We sell folk wind instruments to schools, shops and adult learners, who keep asking for a gourd flute (hulusi) that stays in tune and needs little care.
It is a free-reed instrument: a gourd-shaped wind chest, blown from the top, with one melody pipe and two drone pipes in its base.

1. Volume: 12,000 a year.
2. Works cost: 25 US dollars at most, hand work included.
3. Pitch: B-flat instrument at A4 = 440 Hz. The melody pipe plays F4, G4, A4, B-flat 4, C5, D5, F5 and G5; the drones sound D5 and G4. Every note is within 15 cents after voicing.
4. Usual fingering: a thumb hole behind and three front holes for the upper hand, three front holes for the lower. Front holes are 12 to 26 mm apart between centres. No opening under a finger is wider than 11 mm at the surface.
5. Breath pressure is 0.3 to 3 kPa. The player switches each drone on or off while playing, with no more than 5 N. It stays as set, and is silent at 3 kPa when off.
6. Breath is warm and damp. Water must have a way out of the chest, and every pipe must pull out by hand for drying with 10 to 30 N, also after long playing.
7. A sideways pull of 10 N at a drone's lower end must not damage it, turn it, or move it more than 2 mm from its place beside the melody pipe.
8. It goes assembled into our present case, 510 x 120 x 120 mm inside.
9. Mass: 260 g at most.
10. A repairer must be able to change a reed and keep the pipe.
11. We are a mid-sized instrument maker. In house or close by we have wood and cane working, machining, presswork, casting, soldering, plastics moulding, plating, lacquering and hand voicing, with the usual suppliers of timber, tube, strip, leather, cork, seals and small hardware.

**Design reasoning**

**1. Damp and small leaks matter more than pressure**

At 3 kPa the breath pushes on a 5 mm hole with 0.003 N/mm² x 19.6 mm² = 0.06 N. The real loads are swelling, the 10 N side pull and handling.

Each pipe acts as a stopped cylinder, a quarter wave long. With sound at 346.5 m/s, that is 248 mm for F4, 147 mm for D5 and 221 mm for G4. The pipes' reed ends stand inside the chest, which saves length in the case.

**2. A chest that is the same every time**

A dried gourd is light, but each one differs in neck, base and wall, and would need fitting by hand. The cost aim rules that out at 12,000 a year. I blow-mould the chest in ABS: 141 mm high, 103 mm across the lower lobe, with a 2 mm wall. The shell has about 38,000 mm² of surface, so a 3 mm wall would add nearly 40 g. That would take an estimated 230 g to about 270 g, over the limit.

**3. Pipes light enough to hold**

The pipes are bamboo, turned, bored and lacquered. ABS pipes with the same walls lose on mass: about 130 cm³ at 0.35 g/cm³ more is 45 g.

- The melody pipe is 21 mm outside with a 12 mm bore. Its air column runs 239 mm from the top plug to a rear outlet. The remaining 9 mm of the quarter wave allows for the outlet and the yielding tongue.
- The drones are 13.5 mm outside with a 7 mm bore. Their columns are 136 and 213 mm.
- The six front holes are 6 to 7.5 mm across and 14 to 23.5 mm apart. Their bevels open to 9.1 mm at most.
- Brass ferrules bind the pipes' ends at the sockets and the drones' feet. A moulded ring covers the melody pipe's foot.

**4. Joints that swell but do not seize**

Six points of moisture, at about 0.28% a point, swell the 19.7 mm melody tenon by 0.33 mm. A close wooden fit would jam. I give each tenon 0.6 mm of play and let two greased O-rings, 14 mm apart, centre and seal it. The 1.5 mm cord is squeezed 0.3 mm, or 20%. The melody pipe's rings are nitrile of 50 Shore A, about 0.45 times as stiff as the usual 70 Shore A. With the usual grade its swollen tenon would take an estimated 48 N to pull, 18 N over the limit.

The rings need a parallel bore. Moulded sockets lose here: 0.6° of draft over 28 mm is 0.29 mm a side, nearly the whole squeeze. So the sockets are lined with brass tube, 0.5 mm thick and 28 mm long.

**5. Three sockets, one opening**

The drones stand 18.5 mm from the melody pipe. At that spacing three separate holes in the chest would leave only about 1 mm of wall between them. One ABS collar therefore carries all three liners, and its spigot fills a single opening.

Two 2 mm holes in the middle liner lie level with the chest's floor. They sit above the lower O-ring, so they pass no wind in play. Water can run out when the melody pipe is drawn.

**6. Keeping the drones beside the melody pipe**

Sockets alone would let a tenon rock by 0.6/28, about 1.2°. At the long drone's foot, 235 mm down, that is 5 mm. A strap round the pipes would stop this, but would have to come off for drying.

Instead each drone ends in a 3.8 mm bamboo rod, set off its axis, which enters a block on the melody pipe by 10 mm. The rod keeps the drone from spreading and from turning. The melody pipe must then come out first and go in last.

**7. Reeds that can be changed**

Tongue and frame are one piece of 0.15 mm phosphor bronze, with a 0.05 mm slit. Each reed lies in a flat recess below the tenon's surface, so the liner cannot scrape it. Sealing wax holds it and lets a repairer lift it off.

**8. A drone switch that stays put**

A hole stopped by a finger ties that finger up. A sliding sleeve fails on damp bamboo: 13.5 mm swells by 0.23 mm, so the sleeve either sticks or leaks.

I use a rocking lever on the drone's back. A cork cone closes the 5 mm vent, 16 mm from the pivot. A finger wing lies on the other side, level with the lower hand, whose thumb covers no hole. Pressing the wing turns the lever 31° until it meets a screw head, and the cone then clears the pipe's flat by 7 mm.

A 0.3 mm stainless leaf has a crest under the pivot. Two noses on the lever ride over it, so the lever snaps to either side. A cork stopper closes the bore just below the vent, and the valve's screws enter the dead bore beneath it.

**Making**

- Chest: blow-moulded in one shell, then routed at the base and drilled at the neck.
- Mouthpiece, collar, foot ring, blocks: injection-moulded ABS, with walls mostly of 1 to 3 mm and drafted cores.
- Pipes: bored, turned, then routed and drilled. Glue seats are masked from the lacquer.
- Ferrules and liners: sawn from brass tube and tumbled. Ferrules are chrome-plated; liners are chamfered.
- Valve base and lever: blanked and bent brass, plated. Springs are bent from stainless strip.
- Reeds: blanked and lanced, then scraped and voiced by hand.
- Plugs and stoppers: cut from cork sheet. One size serves as drone plug and stopper.
- Rods: sawn bamboo, pointed on the lathe.
- Bought: O-rings, 1.6 x 6 mm tapping screws, semi-tubular rivets, conical cork pads.

**Assembly**

1. Glue the mouthpiece into the chest.
2. Glue the liners into the collar, drain holes in its notches, then the collar into the chest. Test for leaks.
3. Fit stoppers, plugs, rods, ferrules, foot ring and O-rings to the pipes.
4. Wax in the reeds, voice them, and tune the holes from the bottom up.
5. Screw on each valve base with its spring. Stand the pad in the vent with glue on its back and rivet the lever over it, so that the pad finds its own centre.
6. Glue and screw the blocks to the melody pipe.
7. Grease the O-rings. Push in the drones, then the melody pipe.
8. Play the scale and try both drones.

**Check against the brief**

1. Volume: to be tested. Forming is series work, but 36,000 reeds a year are voiced by hand. The hours this takes have to be worked out.
2. Cost: not costed; parts and hand work must be priced against the 25 US dollars. The moulded chest, the single collar, and the valves, ferrules and corks shared by both drones serve it.
3. Pitch: to be tested. Estimates for F4, G5 and both drones lie within 5 cents. A reed 0.1 mm out of place shifts its tongue's own pitch by an estimated 15 to 20 cents, and the note by less, which the voicer must take out. Every note must also be tried from 0.3 to 3 kPa.
4. Fingering: met. Holes are 14 to 23.5 mm apart (12 to 26 mm asked), and 9.1 mm at the widest (11 mm allowed).
5. Drone switch: to be tested. Estimates are up to 3.7 N to open, and at least 1.3 N on the pad against 0.06 N of breath. The force to close, also 5 N at most, and the hold when open are still to be worked out.
6. Water: it has a way out, but only with the melody pipe drawn, and surface tension can hold about 15 mm of water in a 2 mm hole. A pour test must show that it runs, or the holes must grow. Pull-out: to be tested. With 70 Shore A rings the greased melody pipe would take an estimated 24 N fresh and 48 N after long playing. Its softer rings bring that to 24 x 0.45 = 11 N, close to the lower limit, and 48 x 0.45 = 22 N. A drone keeps the usual grade and takes 15 N fresh; its slimmer tenon swells less, so this less than doubles and stays under 30 N. Without grease all the pipes are too stiff. The softer grade has to be proved by pull and leak tests on dry and swollen pipes, since softer rings also centre the pipe less.
7. Side pull: to be tested. The rod has about 0.2 mm of play to each side. It sees at most 10 N x 16 mm / 5.4 mm³ = 30 MPa, low for bamboo along the grain. But a pull to the front or back also tries to swing the drone round its off-axis rod, with 10 N x 4.3 mm = 43 N mm, and only the O-rings' grip resists that, with about 15 N x 6.25 mm = 94 N mm when fresh. The glued joints need proving too.
8. Case: met, 460 x 103 x 103 mm in 510 x 120 x 120 mm.
9. Mass: to be tested, estimated at 230 g.
10. Reed change: met. A drawn pipe bares its reed, which only wax holds.

Open before release:

- The valve spring pulls on its screw with about 10 N x 11.5/4 = 29 N, in only 2.65 mm of bamboo. The thread's hold in damp bamboo has to be worked out; if it is too weak, the screw must sit farther from the ramp.
- The spring works at an estimated 0.5% strain, so its life needs proving, or the leaf must be longer.
- Turning the bamboo to size removes its hard skin, and the lacquer must do that job, which damp trials have to show.

design.py (build123d, millimetres) builds the pieces and their assembly, and ends with product, the parts list, where each made piece names the folder of its shop programs. Its other words: bodies: what moves as one, the first standing still; joins: how the copies of a body hold; joints: a tree, each at 0 in the pose drawn; stops: copies that meet at the end of a range; order: each copy with the way it comes from, and how far; show: about six seconds of the product at work; stands: false if it is held, hung or bolted down; set: formed after fitting; bends: pressed aside as the other moves; limbs: a latch, tab or flap that bends as part of its piece; yearly: how many are made in a year; spec: the ratings, loads, sizes and flows of such a product.

FILE: design.py
"""Hulusi (gourd flute) in B-flat with two switched drones, held upright, finger holes toward -y."""
from math import asin, atan, cos, degrees, hypot, radians, sqrt, tan
from types import SimpleNamespace as Sizes

from build123d import *


GLUE = 0.2  # play on the diameter of a glued seat
DRAFT, TAPER = 0.6, 0.2  # draft in degrees on a long core, and in mm over a short wall

GOURD_Z, GOURD_H, GOURD_D, MOUTH_BASE_D = 297, 141, 103, 21
GOURD_CORNERS = [(0, 0), (GOURD_D / 2, 0), (GOURD_D / 2, 61), (25, 88.5), (33.5, 118.5), (MOUTH_BASE_D / 2, GOURD_H)]  # radius, height
GOURD_RADII = [43, 44, 10, 35]
GOURD_WALL, NECK_D = 2, 16

# Mouthpiece, from the gourd's neck, and foot ring
MOUTH_H, MOUTH_TIP_D, MOUTH_WAIST_D, MOUTH_WAIST_Z, MOUTH_R, MOUTH_LAND = 22, 12, 9, 12, 1.5, 0.6
MOUTH_BORE, MOUTH_THROAT_Z, MOUTH_WALL, MOUTH_SPIGOT = 6, 8, 2, 6
RING_D, RING_H, RING_R = 21.5, 12, 2
RING_BORE, RING_FLOOR = 17.5, 2.5

# The two sizes of pipe. face: height of the socket's mouth; tube: stock tube of ferrule and liner; flat: reed seat from the axis
MAIN = Sizes(d=21, tube=21.3, ferrule=25, face=291, rim=25.5, skirt=6.5, node_rise=0.6, node_w=4, node_flare=6)
SIDE = Sizes(d=13.5, tube=13.5, ferrule=27, face=293, rim=18, skirt=9, node_rise=0.8, node_w=2.5, node_flare=12)
MAIN.bore, MAIN.plug, MAIN.flat, MAIN.reed_w, MAIN.tongue_w, MAIN.o_ring = 12, 13.5, 8, 9, 4, 17.5
SIDE.bore, SIDE.plug, SIDE.flat, SIDE.reed_w, SIDE.tongue_w, SIDE.o_ring = 7, 8, 4.7, 6.5, 2, 10
SPACING, NODE_GROOVE, HOLE_BEVEL = 18.5, 0.5, 0.8
PLUG_H, PLUG_LEAD = 6, 0.75

# Joints: each tenon slides in a brass liner on two O-rings, greased with petroleum jelly; its play lets the bamboo swell with the breath's damp
TUBE_WALL, LINER_H, LINER_LEAD, LINER_LEAD_L, TENON_PLAY, SEAT_LEAD = 0.5, 28, 0.25, 0.7, 0.6, 1
CORD, CORD_SQUEEZE, GROOVE_W, GROOVES = 1.5, 0.3, 2, (4, 18)  # glands for metric O-rings 17.5 x 1.5 and 10 x 1.5

# Socket collar, from the mouth of the middle socket
COLLAR_LIP, COLLAR_COVE, COLLAR_FLARE = 2, 0.7, 0.5
COLLAR_H, COLLAR_STEP = 14, 1
DRAIN_Z, DRAIN_D, DRAIN_SLOT = 9.3, 2, 3  # level with the gourd's floor: condensate runs out when the melody pipe is drawn

# Pipes, from the shoulder at the socket's mouth. hand: the side on which a drone stands
MELODY = Sizes(size=MAIN, hand=0, end=RING_FLOOR - MAIN.face, node=-168)
SHORT = Sizes(size=SIDE, hand=1, end=-188.5, node=-45.5)
LONG = Sizes(size=SIDE, hand=-1, end=-235.5, node=-48)
DRONES = (SHORT, LONG)
FINGER_HOLES = [(-51, 7.5), (-74.5, 6.5), (-93.5, 6.5), (-113, 6), (-127, 7), (-149.5, 7)]  # place, diameter
REAR_HOLES = [(-40, 6.5), (-184, 8), (-260, 3), (-268, 3)]  # thumb hole, sound outlet, two cord holes
MELODY.column, SHORT.column, LONG.column = 55, 48, 77  # top of the air column, for F4, D5 and G4
SHORT.vent, LONG.vent, VENT_D = -88, -136, 5
LEDGE, FOOT_BORE = 9, 6.5  # so far below its vent a drone's bore narrows, and its cork stopper sits on the ledge

# Reeds of spring strip. The tongues alone sound about 294, 370 and 250 Hz; they raise their pipes' notes, and the columns allow for it
MELODY.tongue, SHORT.tongue, LONG.tongue, TIP_DROP = 21.7, 18, 22, 5
REED_T, REED_R, REED_MARGIN, SEAT_PLAY = 0.15, 0.5, 3.5, 0.1
WINDOW_R, ROOT_ROOM, TIP_ROOM = 0.75, 0.15, 0.85  # a window ends square at the tongue's root, so that the seat bears it
# The die lances and lifts each tongue; the voicer scrapes its gap and sets the lift by hand
REED_GAP, REED_LIFT, TONGUE_TIP = 0.05, 1, 0.6

# Drone tails and their blocks
TAIL_X, TAIL_D, TAIL_FREE = 14.2, 3.8, 9.5
TAIL_L, TAIL_ROOT, TAIL_POINT, TAIL_TIP_D, TAIL_PLAY = 34, 14.5, 3.5, 0.8, 0.4
TAIL_GROOVE_D = TAIL_D + GLUE
TAIL_GROOVE_L = TAIL_ROOT - sqrt(TAIL_GROOVE_D ** 2 - TAIL_D ** 2) / 2
BLOCK_D, BLOCK_H, BLOCK_X, BLOCK_R = 10, 23, 13, 0.5
CHANNEL_D, CHANNEL_LEAD = TAIL_D + TAIL_PLAY, 0.8
CHANNEL_FLOOR = TAIL_X - (CHANNEL_D - BLOCK_H * tan(radians(DRAFT))) / 2
SCREW_D, SCREW_L, SCREW_HEAD_D, SCREW_HEAD_H, SCREW_POINT = 1.6, 6, 3, 1.3, 1.3
PILOT_D, SCREW_HOLE, SCREW_ACCESS = 1.1, 1.8, 3.4

# Drone valve: x runs from the pivot toward the foot, z out from the flat on the drone's back
WING_L, WING_W, WING_X, WING_R = 11, 14, 10, 2
WING_END = WING_X + WING_L / 2
VALVE_TURN, VALVE_FLAT, FLAT_L = 7, 5.9, 42
SHEET, BEND_R, BASE_W, BASE_END, PIVOT_H, EAR_R = 0.8, 0.8, 9.8, 2.5, 7, 2.7
VALVE_SCREWS = [(-5, 0), (WING_END, 0)]  # the second holds the spring too, and its head is the open stop
LEVER_T, LEVER_RISE, LEVER_PLAY, LEVER_HOLE, CRANK_X, CRANK_H = 1, 4, 0.3, 2.2, -4.5, 6
LEVER_W = BASE_W - 2 * SHEET - LEVER_PLAY
RIVET_D, RIVET_L, RIVET_HOLE, RIVET_HEAD_D, RIVET_HEAD_H, RIVET_SET_D, RIVET_SET_H, RIVET_BORE = 2, 11, 2.1, 3.6, 0.6, 3, 0.4, 1.4
PAD_X, PAD_D, PAD_H, PAD_TIP_D, PAD_CONE = -16, 7, 6, 4, 2.2  # the cork cone that shuts the vent
PAD_STEM, PAD_HOLE, DISC_D = 3, 4, 8  # the pad is glued while it sits in its vent, and so finds its own centre
# A nose on each ear of the lever rides over the crest of a leaf spring, which then presses the valve shut, or open
LEAF_T, LEAF_W, LEAF_R, LEAF_L, LEAF_RAMP, LEAF_FREE = 0.3, 7.6, 1.2, 11.5, 5, 6  # the ramp is bent LEAF_FREE degrees further than it sits
FLANK_L, FLANK_ANGLE, NOSE_R, NOSE_ANGLE = 2.1, 42, 0.6, 36
SCREW_SEATS = [SHEET, SHEET + LEAF_T]
VALVE_OPEN = degrees(atan(LEVER_RISE / WING_END) + asin((PIVOT_H - SCREW_SEATS[1] - SCREW_HEAD_H) / hypot(WING_END, LEVER_RISE)))


def gourd_section():
    with BuildSketch() as half:
        with BuildLine():
            FilletPolyline(*GOURD_CORNERS, radius=GOURD_RADII)
            Polyline(GOURD_CORNERS[-1], (0, GOURD_H), (0, 0))
        make_face()
    return half.sketch


def gourd_body():
    with BuildPart() as body:
        with BuildSketch(Plane.XZ):
            add(gourd_section())
        revolve(axis=Axis.Z)
    return body.part


def socket_plan(grow):
    """The outline of the three sockets, grown on the diameter."""
    with BuildSketch() as plan:
        for pipe in (MELODY, *DRONES):
            with Locations((pipe.hand * SPACING, 0)):
                Circle((pipe.size.rim + grow) / 2)
    return plan.sketch


def make_gourd():
    with BuildPart() as gourd:
        add(gourd_body())
        with BuildSketch(Plane.XZ):
            add(gourd_section())
            mirror(about=Plane.YZ)
            offset(amount=-GOURD_WALL)
            split(bisect_by=Plane.YZ)
        revolve(axis=Axis.Z, mode=Mode.SUBTRACT)
        extrude(socket_plan(GLUE - 2 * COLLAR_STEP), COLLAR_H, mode=Mode.SUBTRACT)
        with Locations((0, 0, GOURD_H)):
            Hole(NECK_D / 2, MOUTH_SPIGOT)
    return gourd.part


def make_mouthpiece():
    spigot, waist = (NECK_D - GLUE) / 2, (MOUTH_WAIST_D / 2, MOUTH_WAIST_Z)
    base, tip = (MOUTH_BASE_D / 2, MOUTH_LAND), (MOUTH_TIP_D / 2, MOUTH_H)
    with BuildPart() as mouth:
        with BuildSketch(Plane.XZ) as half:
            with BuildLine():
                TangentArc(waist, base, tangent=(0, -1))
                TangentArc(waist, tip, tangent=(0, 1))
                Polyline(tip, (MOUTH_BORE / 2, MOUTH_H), (MOUTH_BORE / 2 - TAPER, MOUTH_THROAT_Z), (spigot - MOUTH_WALL - TAPER, 0),
                         (spigot - MOUTH_WALL, -MOUTH_SPIGOT), (spigot, -MOUTH_SPIGOT), (spigot, 0), (MOUTH_BASE_D / 2, 0), base)
            make_face()
            fillet(half.vertices().group_by(Axis.Y)[-1].sort_by(Axis.X)[-1], MOUTH_R)
        revolve(axis=Axis.Z)
    return mouth.part


def make_foot_ring():
    with BuildPart() as ring:
        with BuildSketch(Plane.XZ) as half:
            Polygon((MAIN.bore / 2, 0), (RING_D / 2 - TAPER, 0), (RING_D / 2, RING_H), ((RING_BORE + TAPER) / 2, RING_H),
                    (RING_BORE / 2, RING_FLOOR), (MAIN.bore / 2, RING_FLOOR), align=None)
            fillet(half.vertices().group_by(Axis.Y)[0].sort_by(Axis.X)[-1], RING_R)
        revolve(axis=Axis.Z)
    return ring.part


def socket_core(pipe, way):
    """The upper (1) or lower (-1) half of a liner's seat, with draft from the middle outward."""
    with BuildPart() as core:
        with BuildSketch(Plane.XY.offset(COLLAR_H / 2)):
            with Locations((pipe.hand * SPACING, 0)):
                Circle((pipe.size.tube + GLUE / 2) / 2)
        extrude(amount=way * COLLAR_H, taper=-DRAFT)
    return core.part


def make_socket_collar():
    """Three coved sockets that lie against the gourd, and a spigot that passes through its wall."""
    with BuildPart() as collar:
        for pipe in (MELODY, *DRONES):
            x, r, z = pipe.hand * SPACING, pipe.size.rim / 2, pipe.size.face - MAIN.face
            lip, skirt = (r, z + COLLAR_LIP), (r + COLLAR_FLARE, z + pipe.size.skirt)
            with BuildSketch(Plane.XZ.shift_origin((x, 0, 0))):
                with BuildLine():
                    Polyline(lip, (r, z), (0, z), (0, COLLAR_H), (r + COLLAR_FLARE, COLLAR_H), skirt)
                    SagittaArc(lip, skirt, COLLAR_COVE)
                make_face()
            revolve(axis=Axis((x, 0, 0), (0, 0, 1)))
        add(Pos(Z=GOURD_Z - MAIN.face) * gourd_body(), mode=Mode.SUBTRACT)
        for pipe in (MELODY, *DRONES):
            with BuildSketch(Plane.XY.offset(GOURD_Z - MAIN.face)):
                with Locations((pipe.hand * SPACING, 0)):
                    Circle(pipe.size.rim / 2 - COLLAR_STEP)
            extrude(amount=COLLAR_H + MAIN.face - GOURD_Z, taper=DRAFT)
        add([socket_core(pipe, way) for pipe in (MELODY, *DRONES) for way in (-1, 1)], mode=Mode.SUBTRACT)
        with BuildSketch(Plane.XY.offset(DRAIN_Z - DRAIN_D / 2)):
            Rectangle(DRAIN_SLOT, MAIN.rim)
        extrude(amount=COLLAR_H, taper=-2 * DRAFT, mode=Mode.SUBTRACT)
    return collar.part


def sleeve(d, wall, length):
    with BuildPart() as tube:
        with BuildSketch():
            Circle(d / 2)
            Circle(d / 2 - wall, mode=Mode.SUBTRACT)
        extrude(amount=length)
    return tube.part


def make_melody_ferrule():
    return sleeve(MAIN.tube, TUBE_WALL, MAIN.ferrule)


def make_drone_ferrule():
    return sleeve(SIDE.tube, TUBE_WALL, SIDE.ferrule)


def socket_liner(size):
    """A chamfer in the mouth leads the O-rings in."""
    with BuildPart() as tube:
        add(sleeve(size.tube, TUBE_WALL, LINER_H))
        mouth = tube.faces().sort_by(Axis.Z)[0]
        chamfer(mouth.inner_wires().edges(), LINER_LEAD, LINER_LEAD_L, reference=mouth)
    return tube.part


def make_melody_liner():
    with BuildPart() as liner:
        add(socket_liner(MAIN))
        with Locations(Plane.XZ.shift_origin((0, 0, DRAIN_Z))):
            Hole(DRAIN_D / 2)
    return liner.part


def make_drone_liner():
    return socket_liner(SIDE)


def groove_d(size):
    return size.tube - 2 * (TUBE_WALL + CORD - CORD_SQUEEZE)


def o_ring(size):
    """As it lies stretched in its groove."""
    with BuildPart() as ring:
        Torus((groove_d(size) + CORD) / 2, CORD / 2)
    return ring.part


def make_melody_o_ring():
    return o_ring(MAIN)


def make_drone_o_ring():
    return o_ring(SIDE)


def plug(size):
    with BuildPart() as cork:
        with BuildSketch():
            Circle(size.plug / 2)
        extrude(amount=PLUG_H)
    return cork.part


def make_melody_plug():
    return plug(MAIN)


def make_drone_plug():
    return plug(SIDE)


def pipe_outline(pipe):
    """Outside of a pipe from top to foot, as radius and height: tenon, ferrule seat, node, foot seat."""
    s = pipe.size
    r, inside = s.d / 2, s.tube / 2 - TUBE_WALL
    tenon, seat = inside - TENON_PLAY / 2, inside - GLUE / 2
    foot, foot_h = (seat, s.ferrule) if pipe.hand else ((RING_BORE - GLUE) / 2, RING_H - RING_FLOOR)
    upper, lower = [(r + s.node_rise, pipe.node + way * s.node_w / 2) for way in (1, -1)]
    above, below = (r, pipe.node + s.node_flare), (r, pipe.node - s.node_flare)
    with BuildLine() as line:
        Polyline((tenon, pipe.column + PLUG_H), (tenon, 0), (seat, -SEAT_LEAD), (seat, -s.ferrule), (r, -s.ferrule), above)
        TangentArc(above, upper, tangent=(0, -1))
        SagittaArc(upper, lower, -NODE_GROOVE)
        TangentArc(below, lower, tangent=(0, 1))
        Polyline(below, (r, pipe.end + foot_h), (foot, pipe.end + foot_h), (foot, pipe.end))
    return line.wire()


def turned_pipe(pipe):
    """The culm with its reed seat and window, which face +y."""
    s, seat = pipe.size, reed_seat(pipe)
    ledge = [(s.bore / 2, pipe.vent - LEDGE), (FOOT_BORE / 2, pipe.vent - LEDGE), (FOOT_BORE / 2, pipe.end)] if pipe.hand else [(s.bore / 2, pipe.end)]
    with BuildPart() as culm:
        with BuildSketch(Plane.XZ):
            with BuildLine():
                outline = add(pipe_outline(pipe)).vertices()
                top, foot = outline.sort_by(Axis.Y)[-1], outline.sort_by(Axis.Y)[0]
                Polyline(top, (s.bore / 2 + PLUG_LEAD, top.Y), (s.bore / 2, top.Y - PLUG_LEAD), *ledge, foot)
            make_face()
            with Locations(*[(groove_d(s) / 2, z) for z in GROOVES]):
                Rectangle(CORD, GROOVE_W, align=(Align.MIN, Align.CENTER), mode=Mode.SUBTRACT)
        revolve(axis=Axis.Z)
        with BuildSketch(seat):
            Rectangle(reed_length(pipe) + 2 * SEAT_PLAY, s.d)
        extrude(amount=s.d / 2, mode=Mode.SUBTRACT)
        with BuildSketch(seat):
            with Locations(((TIP_ROOM - ROOT_ROOM) / 2, 0)):
                RectangleRounded(ROOT_ROOM + pipe.tongue + TIP_ROOM, window_w(pipe), WINDOW_R)
        extrude(amount=-s.flat, mode=Mode.SUBTRACT)
    return culm.part


def window_w(pipe):
    return pipe.size.tongue_w + 2 * WINDOW_R


def reed_seat(pipe):
    return Plane((0, pipe.size.flat, pipe.column - TIP_DROP - pipe.tongue / 2), x_dir=(0, 0, 1), z_dir=(0, 1, 0))


def valve_seat(drone):
    return Plane((0, VALVE_FLAT, drone.vent + PAD_X), x_dir=(0, 0, -1), z_dir=(0, 1, 0))


def toward_melody(drone):
    return Vector(-drone.hand, 0, 0).rotate(Axis.Z, drone.hand * VALVE_TURN)


def block_z(drone):
    """The middle of a drone's block, from the melody pipe's shoulder."""
    return SIDE.face - MAIN.face + drone.end - TAIL_FREE - BLOCK_H / 2


def make_melody_pipe():
    with BuildPart() as pipe:
        add(turned_pipe(MELODY))
        for way, holes in ((-1, FINGER_HOLES), (1, REAR_HOLES)):
            for z, d in holes:
                with Locations(Plane((0, way * MAIN.d / 2, z), z_dir=(0, way, 0))):
                    CounterSinkHole(d / 2, d / 2 + HOLE_BEVEL, MAIN.d / 2, 90)
        for drone in DRONES:
            with BuildSketch(Plane((0, 0, block_z(drone)), z_dir=(drone.hand, 0, 0))):
                Circle(PILOT_D / 2)
            extrude(amount=MAIN.d, mode=Mode.SUBTRACT)
    return pipe.part


def drone_pipe(drone):
    seat = valve_seat(drone)
    with BuildPart() as pipe:
        add(turned_pipe(drone))
        with BuildSketch(seat):
            Rectangle(FLAT_L, SIDE.d)
        extrude(amount=SIDE.d / 2, mode=Mode.SUBTRACT)
        with BuildSketch(seat):
            with Locations((PAD_X, 0)):
                Circle(VENT_D / 2)
            with Locations(*VALVE_SCREWS):
                Circle(PILOT_D / 2)
        extrude(amount=-VALVE_FLAT, mode=Mode.SUBTRACT)
        # The tail lies in a round-bottomed groove, against its end
        groove = Plane(toward_melody(drone) * (SPACING - TAIL_X) + (0, 0, drone.end), x_dir=(0, 0, 1), z_dir=toward_melody(drone))
        with BuildSketch(groove):
            SlotCenterToCenter(2 * TAIL_GROOVE_L, TAIL_GROOVE_D)
        extrude(amount=SIDE.d / 2, mode=Mode.SUBTRACT)
        with BuildSketch(groove):
            SlotCenterToCenter(2 * TAIL_GROOVE_L, TAIL_GROOVE_D)
            split(bisect_by=Plane.XZ)
        revolve(axis=Axis(groove.origin, groove.x_dir), mode=Mode.SUBTRACT)
    return pipe.part


def make_short_drone():
    return drone_pipe(SHORT)


def make_long_drone():
    return drone_pipe(LONG)


def reed_length(pipe):
    return pipe.tongue + 2 * REED_MARGIN


def tongue_corners(pipe, gap=0):
    """Root, tip, tip, root; the root lies at x = 0."""
    root, tip = pipe.size.tongue_w / 2 + gap, TONGUE_TIP / 2 + gap
    return [(0, -root), (pipe.tongue + gap, -tip), (pipe.tongue + gap, tip), (0, root)]


def reed(pipe):
    with BuildPart() as plate:
        with BuildSketch():
            RectangleRounded(reed_length(pipe), pipe.size.reed_w, REED_R)
            with Locations((-pipe.tongue / 2, 0)):
                Polygon(*tongue_corners(pipe, REED_GAP), align=None, mode=Mode.SUBTRACT)
        extrude(amount=REED_T)
        with BuildSketch(Pos(-pipe.tongue / 2) * Rot(Y=-REED_LIFT)):
            Polygon(*tongue_corners(pipe), align=None)
        extrude(amount=REED_T)
    return plate.part


def make_melody_reed():
    return reed(MELODY)


def make_high_reed():
    return reed(SHORT)


def make_low_reed():
    return reed(LONG)


def make_drone_tail():
    with BuildPart() as tail:
        with BuildSketch(Plane.XZ):
            Polygon((0, 0), (TAIL_TIP_D / 2, 0), (TAIL_D / 2, TAIL_POINT), (TAIL_D / 2, TAIL_L), (0, TAIL_L), align=None)
        revolve(axis=Axis.Z)
    return tail.part


def tail_channel():
    """The way through a block: round, with a flat for the screw's head and a funnel where the tail enters."""
    mouth = Plane((TAIL_X - BLOCK_X, 0, BLOCK_H / 2))
    with BuildPart() as channel:
        with BuildSketch(mouth):
            Circle(CHANNEL_D / 2)
            Rectangle(CHANNEL_D / 2, SCREW_ACCESS, align=(Align.MAX, Align.CENTER))
        extrude(amount=-BLOCK_H, taper=DRAFT)
        with Locations(mouth):
            Cone(CHANNEL_D / 2 - CHANNEL_LEAD, CHANNEL_D / 2 + CHANNEL_LEAD, 3 * CHANNEL_LEAD, align=(Align.CENTER, Align.CENTER, Align.MAX))
    return channel.part


def make_tail_block():
    with BuildPart() as block:
        Cylinder(BLOCK_D / 2, BLOCK_H)
        fillet(block.edges().filter_by(GeomType.CIRCLE), BLOCK_R)
        with BuildSketch():
            with Locations((-BLOCK_X, 0)):
                Circle(MAIN.d / 2)
        extrude(amount=BLOCK_H, both=True, mode=Mode.SUBTRACT)
        add(tail_channel(), mode=Mode.SUBTRACT)
        with BuildSketch(Plane.YZ.offset(TAIL_X - BLOCK_X)):
            Circle(SCREW_ACCESS / 2)
        extrude(amount=BLOCK_D, mode=Mode.SUBTRACT)
        with Locations(Plane.YZ):
            Hole(SCREW_HOLE / 2, BLOCK_D / 2)
    return block.part


def channel(width, height, sheet):
    """A closed box of twice the height, as long as an ear is wide, whose lower half is a strip bent to a U; its floor lies on z = 0."""
    with BuildPart() as bent:
        with BuildSketch(Plane.YZ):
            with Locations((0, height)):
                RectangleRounded(width, 2 * height, BEND_R + sheet)
                RectangleRounded(width - 2 * sheet, 2 * (height - sheet), BEND_R, mode=Mode.SUBTRACT)
        extrude(amount=EAR_R, both=True)
    return bent.part


def base_plan():
    (first, _), (last, _) = VALVE_SCREWS
    with BuildSketch() as plan:
        with Locations(((first + last) / 2, 0)):
            RectangleRounded(last - first + 2 * BASE_END, BASE_W - 2 * (BEND_R + SHEET), 1)
        with Locations(*VALVE_SCREWS):
            Circle(SCREW_HOLE / 2, mode=Mode.SUBTRACT)
    return plan.sketch


def make_valve_base():
    """A strip with two cheeks bent up, pierced for the pivot."""
    with BuildPart() as base:
        add(channel(BASE_W, PIVOT_H + EAR_R, SHEET))
        with BuildSketch(Plane.XZ):
            SlotCenterToCenter(2 * PIVOT_H, 2 * EAR_R, rotation=90)
            with Locations((0, PIVOT_H)):
                Circle(RIVET_HOLE / 2, mode=Mode.SUBTRACT)
        extrude(amount=BASE_W, both=True, mode=Mode.INTERSECT)
        extrude(base_plan(), SHEET)
    return base.part


def leaf_corners():
    """The middle of the spring's strip: its tail, the ramp's root, the foot of the crest, the crest under the pivot, its end."""
    z, flank = SHEET + LEAF_T / 2, Vector(FLANK_L, 0).rotate(Axis.Z, -FLANK_ANGLE)
    foot = z + (LEAF_L - flank.X) * tan(radians(LEAF_RAMP))
    return [(WING_END + BASE_END, z), (LEAF_L, z), (flank.X, foot), (0, foot - flank.Y), (-flank.X, foot)]


def make_valve_spring():
    with BuildPart() as leaf:
        with BuildSketch(Plane.XZ):
            with BuildLine():
                FilletPolyline(*leaf_corners(), radius=LEAF_R + LEAF_T / 2)
            trace(line_width=LEAF_T)
        extrude(amount=LEAF_W / 2, both=True)
        fillet(leaf.edges().filter_by(Axis.Z).group_by(Axis.X)[-1], 1)
        with Locations(VALVE_SCREWS[1]):
            Hole(SCREW_HOLE / 2)
    return leaf.part

def lever_ear(length):
    """An ear about the pivot, reaching that far up; its nose lies on the flank of the spring's crest."""
    crest = leaf_corners()[3][1] - (LEAF_R + LEAF_T / 2) / cos(radians(FLANK_ANGLE))
    nose = Vector(0, crest - PIVOT_H) + Vector(0, LEAF_R + LEAF_T + NOSE_R).rotate(Axis.Z, -NOSE_ANGLE)
    sides = [nose.normalized().rotate(Axis.Z, way * (90 - degrees(asin((EAR_R - NOSE_R) / nose.length)))) for way in (-1, 1)]
    with BuildSketch() as ear:
        Circle(EAR_R)
        Rectangle(2 * EAR_R, length, align=(Align.CENTER, Align.MIN))
        Polygon(sides[0] * EAR_R, nose + sides[0] * NOSE_R, nose + sides[1] * NOSE_R, sides[1] * EAR_R, align=None)
        with Locations(nose):
            Circle(NOSE_R)
        Circle(LEVER_HOLE / 2, mode=Mode.SUBTRACT)
    return ear.sketch


def lever_plan(pad_x):
    with BuildSketch() as plan:
        with Locations(((pad_x + WING_X) / 2, 0)):
            Rectangle(WING_X - pad_x, LEVER_W - 2 * (BEND_R + LEVER_T))
        with Locations((WING_X, 0)):
            RectangleRounded(WING_L, WING_W, WING_R)
        with Locations((pad_x, 0)):
            Circle(DISC_D / 2)
        fillet([v for v in plan.vertices() if abs(v.Y) < LEVER_W / 2], LEVER_T / 2)
        with Locations((pad_x, 0)):
            Circle(PAD_HOLE / 2, mode=Mode.SUBTRACT)
    return plan.sketch


def lever_corners():
    """The middle of the lever's strip, from the wing to the pad: the arm is cranked down at 45 degrees."""
    z = LEVER_RISE + LEVER_T / 2
    return [(WING_END, z), (CRANK_X, z), (CRANK_X - CRANK_H, z - CRANK_H), (PAD_X - DISC_D / 2, z - CRANK_H)]


def make_valve_lever():
    """One stamping about its pivot: finger wing, two ears bent down, and the arm that carries the pad."""
    with BuildPart() as ears:
        add(Pos(Z=LEVER_RISE + LEVER_T) * Rot(X=180) * channel(LEVER_W, 2 * PIVOT_H, LEVER_T))
        extrude(Plane.XZ * lever_ear(PIVOT_H), LEVER_W, both=True, mode=Mode.INTERSECT)
    with BuildPart() as lever:
        with BuildSketch(Plane.XZ):
            with BuildLine():
                FilletPolyline(*lever_corners(), radius=BEND_R + LEVER_T / 2)
            trace(line_width=LEVER_T)
        extrude(amount=WING_W, both=True)
        extrude(lever_plan(PAD_X), PIVOT_H, both=True, mode=Mode.INTERSECT)
        add(ears.part)
    return lever.part


def make_valve_pad():
    with BuildPart() as pad:
        Cylinder(PAD_D / 2, PAD_H, align=(Align.CENTER, Align.CENTER, Align.MAX))
        chamfer(pad.edges().sort_by(Axis.Z)[0], (PAD_D - PAD_TIP_D) / 2, PAD_CONE, reference=pad.faces().sort_by(Axis.Z)[0])
        Cylinder(PAD_STEM / 2, LEVER_T, align=(Align.CENTER, Align.CENTER, Align.MIN))
    return pad.part


def make_screw():
    """Pan-head tapping screw."""
    with BuildPart() as part:
        with BuildSketch(Plane.XZ) as half:
            Polygon((0, -SCREW_L), (SCREW_D / 10, -SCREW_L), (SCREW_D / 2, SCREW_POINT - SCREW_L), (SCREW_D / 2, 0),
                    (SCREW_HEAD_D / 2, 0), (SCREW_HEAD_D / 2, SCREW_HEAD_H), (0, SCREW_HEAD_H), align=None)
            fillet(half.vertices().group_by(Axis.Y)[-1].sort_by(Axis.X)[-1], SCREW_HEAD_H / 2)
        revolve(axis=Axis.Z)
    return part.part


def make_pivot_rivet():
    """Semi-tubular, with its end rolled over."""
    with BuildPart() as rivet:
        Cylinder(RIVET_HEAD_D / 2, RIVET_HEAD_H, align=(Align.CENTER, Align.CENTER, Align.MIN))
        Cylinder(RIVET_D / 2, BASE_W, align=(Align.CENTER, Align.CENTER, Align.MAX))
        with Locations((0, 0, -BASE_W)):
            Cylinder(RIVET_SET_D / 2, RIVET_SET_H, align=(Align.CENTER, Align.CENTER, Align.MAX))
            Cylinder(RIVET_BORE / 2, 2 * RIVET_SET_H, mode=Mode.SUBTRACT)
        fillet([rivet.faces().sort_by(Axis.Z)[end].outer_wire().edge() for end in (0, -1)], 0.75 * RIVET_SET_H)
    return rivet.part


def shoulder(pipe):
    """Where a pipe stands; a drone's back is turned a little outward, so that a finger finds its valve."""
    return Pos(pipe.hand * SPACING, 0, pipe.size.face) * Rot(Z=-pipe.hand * VALVE_TURN)


def reed_place(pipe):
    return shoulder(pipe) * reed_seat(pipe).location


def valve(drone):
    return shoulder(drone) * valve_seat(drone).location


def cheek(drone):
    """The outside of the base's outer cheek, on the pivot."""
    return valve(drone) * Pos(Z=PIVOT_H) * Rot(X=90 * drone.hand) * Pos(Z=BASE_W / 2)


def beside(drone, x, z):
    """A place on the side of the melody pipe where this drone stands."""
    return Rot(Z=90 - 90 * drone.hand) * Pos(x, 0, z)


if __name__ == "__main__":
    ferrule, liner, drone_plug, melody_ring, drone_ring = make_drone_ferrule(), make_drone_liner(), make_drone_plug(), make_melody_o_ring(), make_drone_o_ring()
    tail, block, screw = make_drone_tail(), make_tail_block(), make_screw()
    base, spring, lever, pad, rivet = make_valve_base(), make_valve_spring(), make_valve_lever(), make_valve_pad(), make_pivot_rivet()
    assembly = Compound(children=[
        Pos(Z=GOURD_Z) * make_gourd(),  # Gourd-1
        Pos(Z=GOURD_Z + GOURD_H) * make_mouthpiece(),  # Mouthpiece-1
        shoulder(MELODY) * make_socket_collar(),  # Socket collar-1
        shoulder(MELODY) * make_melody_liner(),  # Melody liner-1
        *[shoulder(d) * liner for d in DRONES],  # Drone liner
        shoulder(MELODY) * make_melody_pipe(),  # Melody pipe-1
        shoulder(MELODY) * Pos(Z=-MAIN.ferrule) * make_melody_ferrule(),  # Melody ferrule-1
        *[shoulder(MELODY) * Pos(Z=z) * melody_ring for z in GROOVES],  # Melody O-ring
        shoulder(MELODY) * Pos(Z=MELODY.column) * make_melody_plug(),  # Melody plug-1
        reed_place(MELODY) * make_melody_reed(),  # Melody reed-1
        Pos(0, 0, 0) * make_foot_ring(),  # Foot ring-1
        *[beside(d, BLOCK_X, MAIN.face + block_z(d)) * block for d in DRONES],  # Tail block
        *[beside(d, CHANNEL_FLOOR, MAIN.face + block_z(d)) * Rot(Y=90) * screw for d in DRONES],  # Block screw
        shoulder(SHORT) * make_short_drone(),  # Short drone-1
        shoulder(LONG) * make_long_drone(),  # Long drone-1
        reed_place(SHORT) * make_high_reed(),  # High reed-1
        reed_place(LONG) * make_low_reed(),  # Low reed-1
        *[shoulder(d) * Pos(Z=-SIDE.ferrule) * ferrule for d in DRONES],  # Drone ferrule
        *[shoulder(d) * Pos(Z=d.end) * ferrule for d in DRONES],  # Drone ferrule
        *[shoulder(d) * Pos(Z=z) * drone_ring for z in GROOVES for d in DRONES],  # Drone O-ring
        *[shoulder(d) * Pos(Z=d.column) * drone_plug for d in DRONES],  # Drone plug
        *[shoulder(d) * Pos(Z=d.vent - LEDGE) * drone_plug for d in DRONES],  # Drone stopper
        *[beside(d, TAIL_X, SIDE.face + d.end + TAIL_ROOT - TAIL_L) * tail for d in DRONES],  # Drone tail
        *[valve(d) * base for d in DRONES],  # Valve base
        *[valve(d) * spring for d in DRONES],  # Valve spring
        *[valve(d) * Pos(x, y, z) * screw for (x, y), z in zip(VALVE_SCREWS, SCREW_SEATS) for d in DRONES],  # Valve screw
        *[valve(d) * Pos(Z=PIVOT_H) * lever for d in DRONES],  # Valve lever
        *[valve(d) * Pos(PAD_X, 0, PIVOT_H + LEVER_RISE - CRANK_H) * pad for d in DRONES],  # Valve pad
        *[cheek(d) * rivet for d in DRONES],  # Pivot rivet
    ])

# The paint on the pipes is a tinted lacquer, inside and out, that shows the grain
DARK_BAMBOO = {"material": "bamboo", "finish": "#2a2026 paint", "inside": "#6a5a4a paint"}
BAMBOO = {"material": "bamboo", "finish": "bamboo"}
GOURD = {"material": "ABS", "finish": "#e0b670 plastic"}
HORN = {"material": "ABS", "finish": "#858b84 plastic"}  # horn-coloured resin
BLACK = {"material": "ABS", "finish": "#161c26 plastic"}
PLATED = {"material": "brass C260", "finish": "chrome"}
BRASS = {"material": "brass C260", "finish": "brass"}
BRONZE = {"material": "phosphor bronze", "finish": "bronze"}
SPRING = {"material": "stainless spring steel 301", "finish": "stainless steel", "flexible": True}
CORK = {"material": "cork", "finish": "cork"}
NITRILE = {"material": "rubber NBR", "finish": "black rubber"}
SOFT_NITRILE = {**NITRILE, "material": "rubber NBR 50 Shore A"}  # so that the swollen melody pipe still pulls out by hand
MADE = {
    "Gourd": GOURD, "Mouthpiece": HORN, "Foot ring": HORN, "Socket collar": BLACK, "Tail block": BLACK,
    "Melody pipe": DARK_BAMBOO, "Short drone": DARK_BAMBOO, "Long drone": DARK_BAMBOO, "Drone tail": BAMBOO,
    "Melody ferrule": PLATED, "Drone ferrule": PLATED, "Valve base": PLATED, "Valve lever": PLATED, "Valve spring": SPRING,
    "Melody liner": BRASS, "Drone liner": BRASS, "Melody reed": BRONZE, "High reed": BRONZE, "Low reed": BRONZE,
    "Melody plug": CORK, "Drone plug": CORK,
}
UP, DOWN = [0, 0, 1], [0, 0, -1]
DRAW = 100  # the melody pipe is this far out before the drones follow it


def way(place, *vector):
    """A direction given in a place's own axes."""
    return list((place * Pos(*vector)).position - place.position)


def spot(place, *point):
    return list((place * Pos(*point)).position)


fittings = ["Melody ferrule-1", "Melody reed-1", "Foot ring-1", "Tail block-1", "Tail block-2"]
bodies = {"gourd": [], "melody pipe": ["Melody pipe-1", *fittings, "Melody plug-1", "Melody O-ring-1", "Melody O-ring-2", "Block screw-1", "Block screw-2"]}
# The reeds' glue is sealing wax, so that they can be changed
glued = [("Mouthpiece-1", "Gourd-1"), ("Socket collar-1", "Gourd-1"),
         *[(copy, "Socket collar-1") for copy in ("Melody liner-1", "Drone liner-1", "Drone liner-2")],
         *[(copy, "Melody pipe-1") for copy in fittings]]
joins = [["Melody plug-1", "Melody pipe-1", "press"]]
# A pipe is also twisted as it is drawn, once the tails have left their blocks
joints = [{"name": "melody joint", "type": "slide", "on": "gourd", "moves": "melody pipe", "at": spot(shoulder(MELODY)), "axis": DOWN,
           "range": [0, DRAW], "comes_out": True, "holds_by": ["Melody O-ring-2", "Melody liner-1"]}]
stops = [{"joint": "melody joint", "at": 0, "between": ["Melody ferrule-1", "Melody liner-1"]}]
order = [
    {"put": ["Gourd-1"]},
    {"put": ["Mouthpiece-1"], "from": UP, "travel": 20},
    {"group": "collar", "steps": [{"put": ["Socket collar-1"]}, {"put": ["Melody liner-1", "Drone liner-1", "Drone liner-2"], "from": DOWN, "travel": 35}]},
    {"put": ["@collar"], "from": DOWN, "travel": 35},
]
MOUTH = [0, 0, GOURD_Z + GOURD_H + MOUTH_H - 2]
# The narrowest place of each flow is the slit round a tongue; the melody's air leaves mostly by the first open hole
flows = [{"of": "air", "bar": 0.03, "in": MOUTH, "out": [0, 0, 1], "bore": 0.5}]

for n, (drone, name, pipe, reed_copy) in enumerate([(SHORT, "short", "Short drone-1", "High reed-1"), (LONG, "long", "Long drone-1", "Low reed-1")], 1):
    fittings = [reed_copy, f"Drone ferrule-{n}", f"Drone ferrule-{n + 2}", f"Drone tail-{n}"]
    corks, rings, screws = [f"Drone stopper-{n}", f"Drone plug-{n}"], [f"Drone O-ring-{n}", f"Drone O-ring-{n + 2}"], [f"Valve screw-{n}", f"Valve screw-{n + 2}"]
    out, across = way(valve(drone), 0, 0, 1), way(valve(drone), 0, 1, 0)
    bodies[f"{name} drone"] = [pipe, *fittings, *corks, *rings, *screws, f"Valve base-{n}", f"Valve spring-{n}", f"Pivot rivet-{n}"]
    bodies[f"{name} lever"] = [f"Valve lever-{n}", f"Valve pad-{n}"]
    glued += [(copy, pipe) for copy in fittings] + [(f"Valve pad-{n}", f"Valve lever-{n}")]
    joins += [[copy, pipe, "press"] for copy in corks] + [[f"Pivot rivet-{n}", f"Valve base-{n}", "stake"]]
    joints += [
        {"name": f"{name} joint", "type": "slide", "on": "gourd", "moves": f"{name} drone", "at": spot(shoulder(drone)), "axis": DOWN,
         "range": [0, drone.column + PLUG_H + 5], "after": {"melody joint": DRAW}, "comes_out": True, "holds_by": [rings[1], f"Drone liner-{n}"]},
        {"name": f"{name} valve", "type": "hinge", "on": f"{name} drone", "moves": f"{name} lever", "at": spot(valve(drone), 0, 0, PIVOT_H),
         "axis": across, "range": [0, VALVE_OPEN], "holds_by": [f"Valve spring-{n}", f"Valve lever-{n}"]}]
    stops += [{"joint": f"{name} joint", "at": 0, "between": [f"Drone ferrule-{n}", f"Drone liner-{n}"]},
              {"joint": f"{name} valve", "at": 0, "between": [f"Valve pad-{n}", pipe]},
              {"joint": f"{name} valve", "at": VALVE_OPEN, "between": [f"Valve lever-{n}", screws[1]]}]
    order += [{"group": f"{name} drone", "steps": [
        {"put": [pipe]},
        {"put": [f"Drone stopper-{n}"], "from": UP, "travel": drone.column - drone.vent + 20},
        {"put": [f"Drone plug-{n}"], "from": UP, "travel": 15},
        {"put": [f"Drone tail-{n}"], "from": DOWN, "travel": 20},
        {"put": [f"Drone ferrule-{n + 2}"], "from": DOWN, "travel": 50},
        {"put": [f"Drone ferrule-{n}"], "from": UP, "travel": 120},
        {"put": rings, "from": UP, "travel": 90},
        {"put": [reed_copy, f"Valve base-{n}"], "from": out, "travel": 10},
        {"put": [f"Valve spring-{n}"], "from": out, "travel": 15},
        {"put": screws, "from": out, "travel": 10},
        {"put": [f"Valve pad-{n}"], "from": out, "travel": 10},
        {"put": [f"Valve lever-{n}"], "from": out, "travel": 15},
        {"put": [f"Pivot rivet-{n}"], "from": way(cheek(drone), 0, 0, 1), "travel": 15}]},
        {"put": [f"@{name} drone"], "from": DOWN, "travel": DRAW}]
    flows += [{"of": "air", "bar": 0.03, "in": MOUTH, "out": spot(valve(drone), PAD_X, 0, -1.5), "bore": 0.5,
               "open": {f"{name} valve": VALVE_OPEN}, "shut": {f"{name} valve": 0}}]

order += [{"group": "melody pipe", "steps": [
    {"put": ["Melody pipe-1"]},
    {"put": ["Melody plug-1", "Melody ferrule-1"], "from": UP, "travel": 95},
    {"put": ["Melody O-ring-1", "Melody O-ring-2"], "from": UP, "travel": 65},
    {"put": ["Foot ring-1"], "from": DOWN, "travel": 20},
    {"put": ["Melody reed-1"], "from": [0, 1, 0], "travel": 10},
    *[{"put": [f"{piece}-{n}"], "from": [d.hand, 0, 0], "travel": 15} for n, d in enumerate(DRONES, 1) for piece in ("Tail block", "Block screw")]]},
    {"put": ["@melody pipe"], "from": DOWN, "travel": DRAW}]

SWING = [-4, 6]
limbs = [{"name": f"{name} tongue", "of": f"{name.title()} reed-1", "range": SWING,
          "at": spot(reed_place(pipe), 0, 0, 1.5 * REED_T), "axis": way(reed_place(pipe), 0, 1, 0),
          "box": [[0, -window_w(pipe) / 2, REED_T + 0.005], [pipe.tongue, window_w(pipe) / 2, 2]]}
         for name, pipe in (("melody", MELODY), ("high", SHORT), ("low", LONG))]

product = {
    "name": "Hulusi in B-flat",
    "yearly": 12000,
    "pieces": {
        **{name: {"folder": name.lower().replace(" ", "_"), **stuff} for name, stuff in MADE.items()},
        "Drone stopper": {"folder": "drone_plug", **CORK},
        "Valve pad": {"bought": f"conical cork key pad {PAD_D} x {PAD_H} with stem", **CORK, "grams": 0.05},
        "Valve screw": {"bought": f"TAPPING {SCREW_D}x{SCREW_L}", "finish": "stainless steel"},
        "Block screw": {"bought": f"TAPPING {SCREW_D}x{SCREW_L}", "finish": "stainless steel"},
        "Pivot rivet": {"bought": f"semi-tubular rivet {RIVET_D} x {RIVET_L}, oval head, stainless, grips {BASE_W}", "material": "stainless steel 304",
                        "finish": "stainless steel", "grams": 0.3, "set": True},
        "Melody O-ring": {"bought": f"ORING {MAIN.o_ring}x{CORD}", **SOFT_NITRILE},
        "Drone O-ring": {"bought": f"ORING {SIDE.o_ring}x{CORD}", **NITRILE},
    },
    "bodies": bodies,
    "joins": joins + [[a, b, "glue"] for a, b in glued],
    "joints": joints,
    "stops": stops,
    "limbs": limbs,
    "bends": [[f"Valve spring-{n}", f"Valve lever-{n}"] for n in (1, 2)],
    "order": order,
    "show": [{"move": {"short valve": VALVE_OPEN}, "seconds": 0.8}, {"move": {"long valve": VALVE_OPEN}, "seconds": 0.8},
             *[{"move": {limb["name"]: swing for limb in limbs}, "seconds": 0.25} for swing in (*SWING, *SWING, 0)],
             {"move": {"short valve": 0, "long valve": 0}, "seconds": 0.8},
             {"move": {"melody joint": 70}, "seconds": 1.3}, {"move": {"melody joint": 0}, "seconds": 1.3}],
    "stands": False,
    "spec": {"size": [GOURD_D, GOURD_D, GOURD_Z + GOURD_H + MOUTH_H], "flows": flows},
}
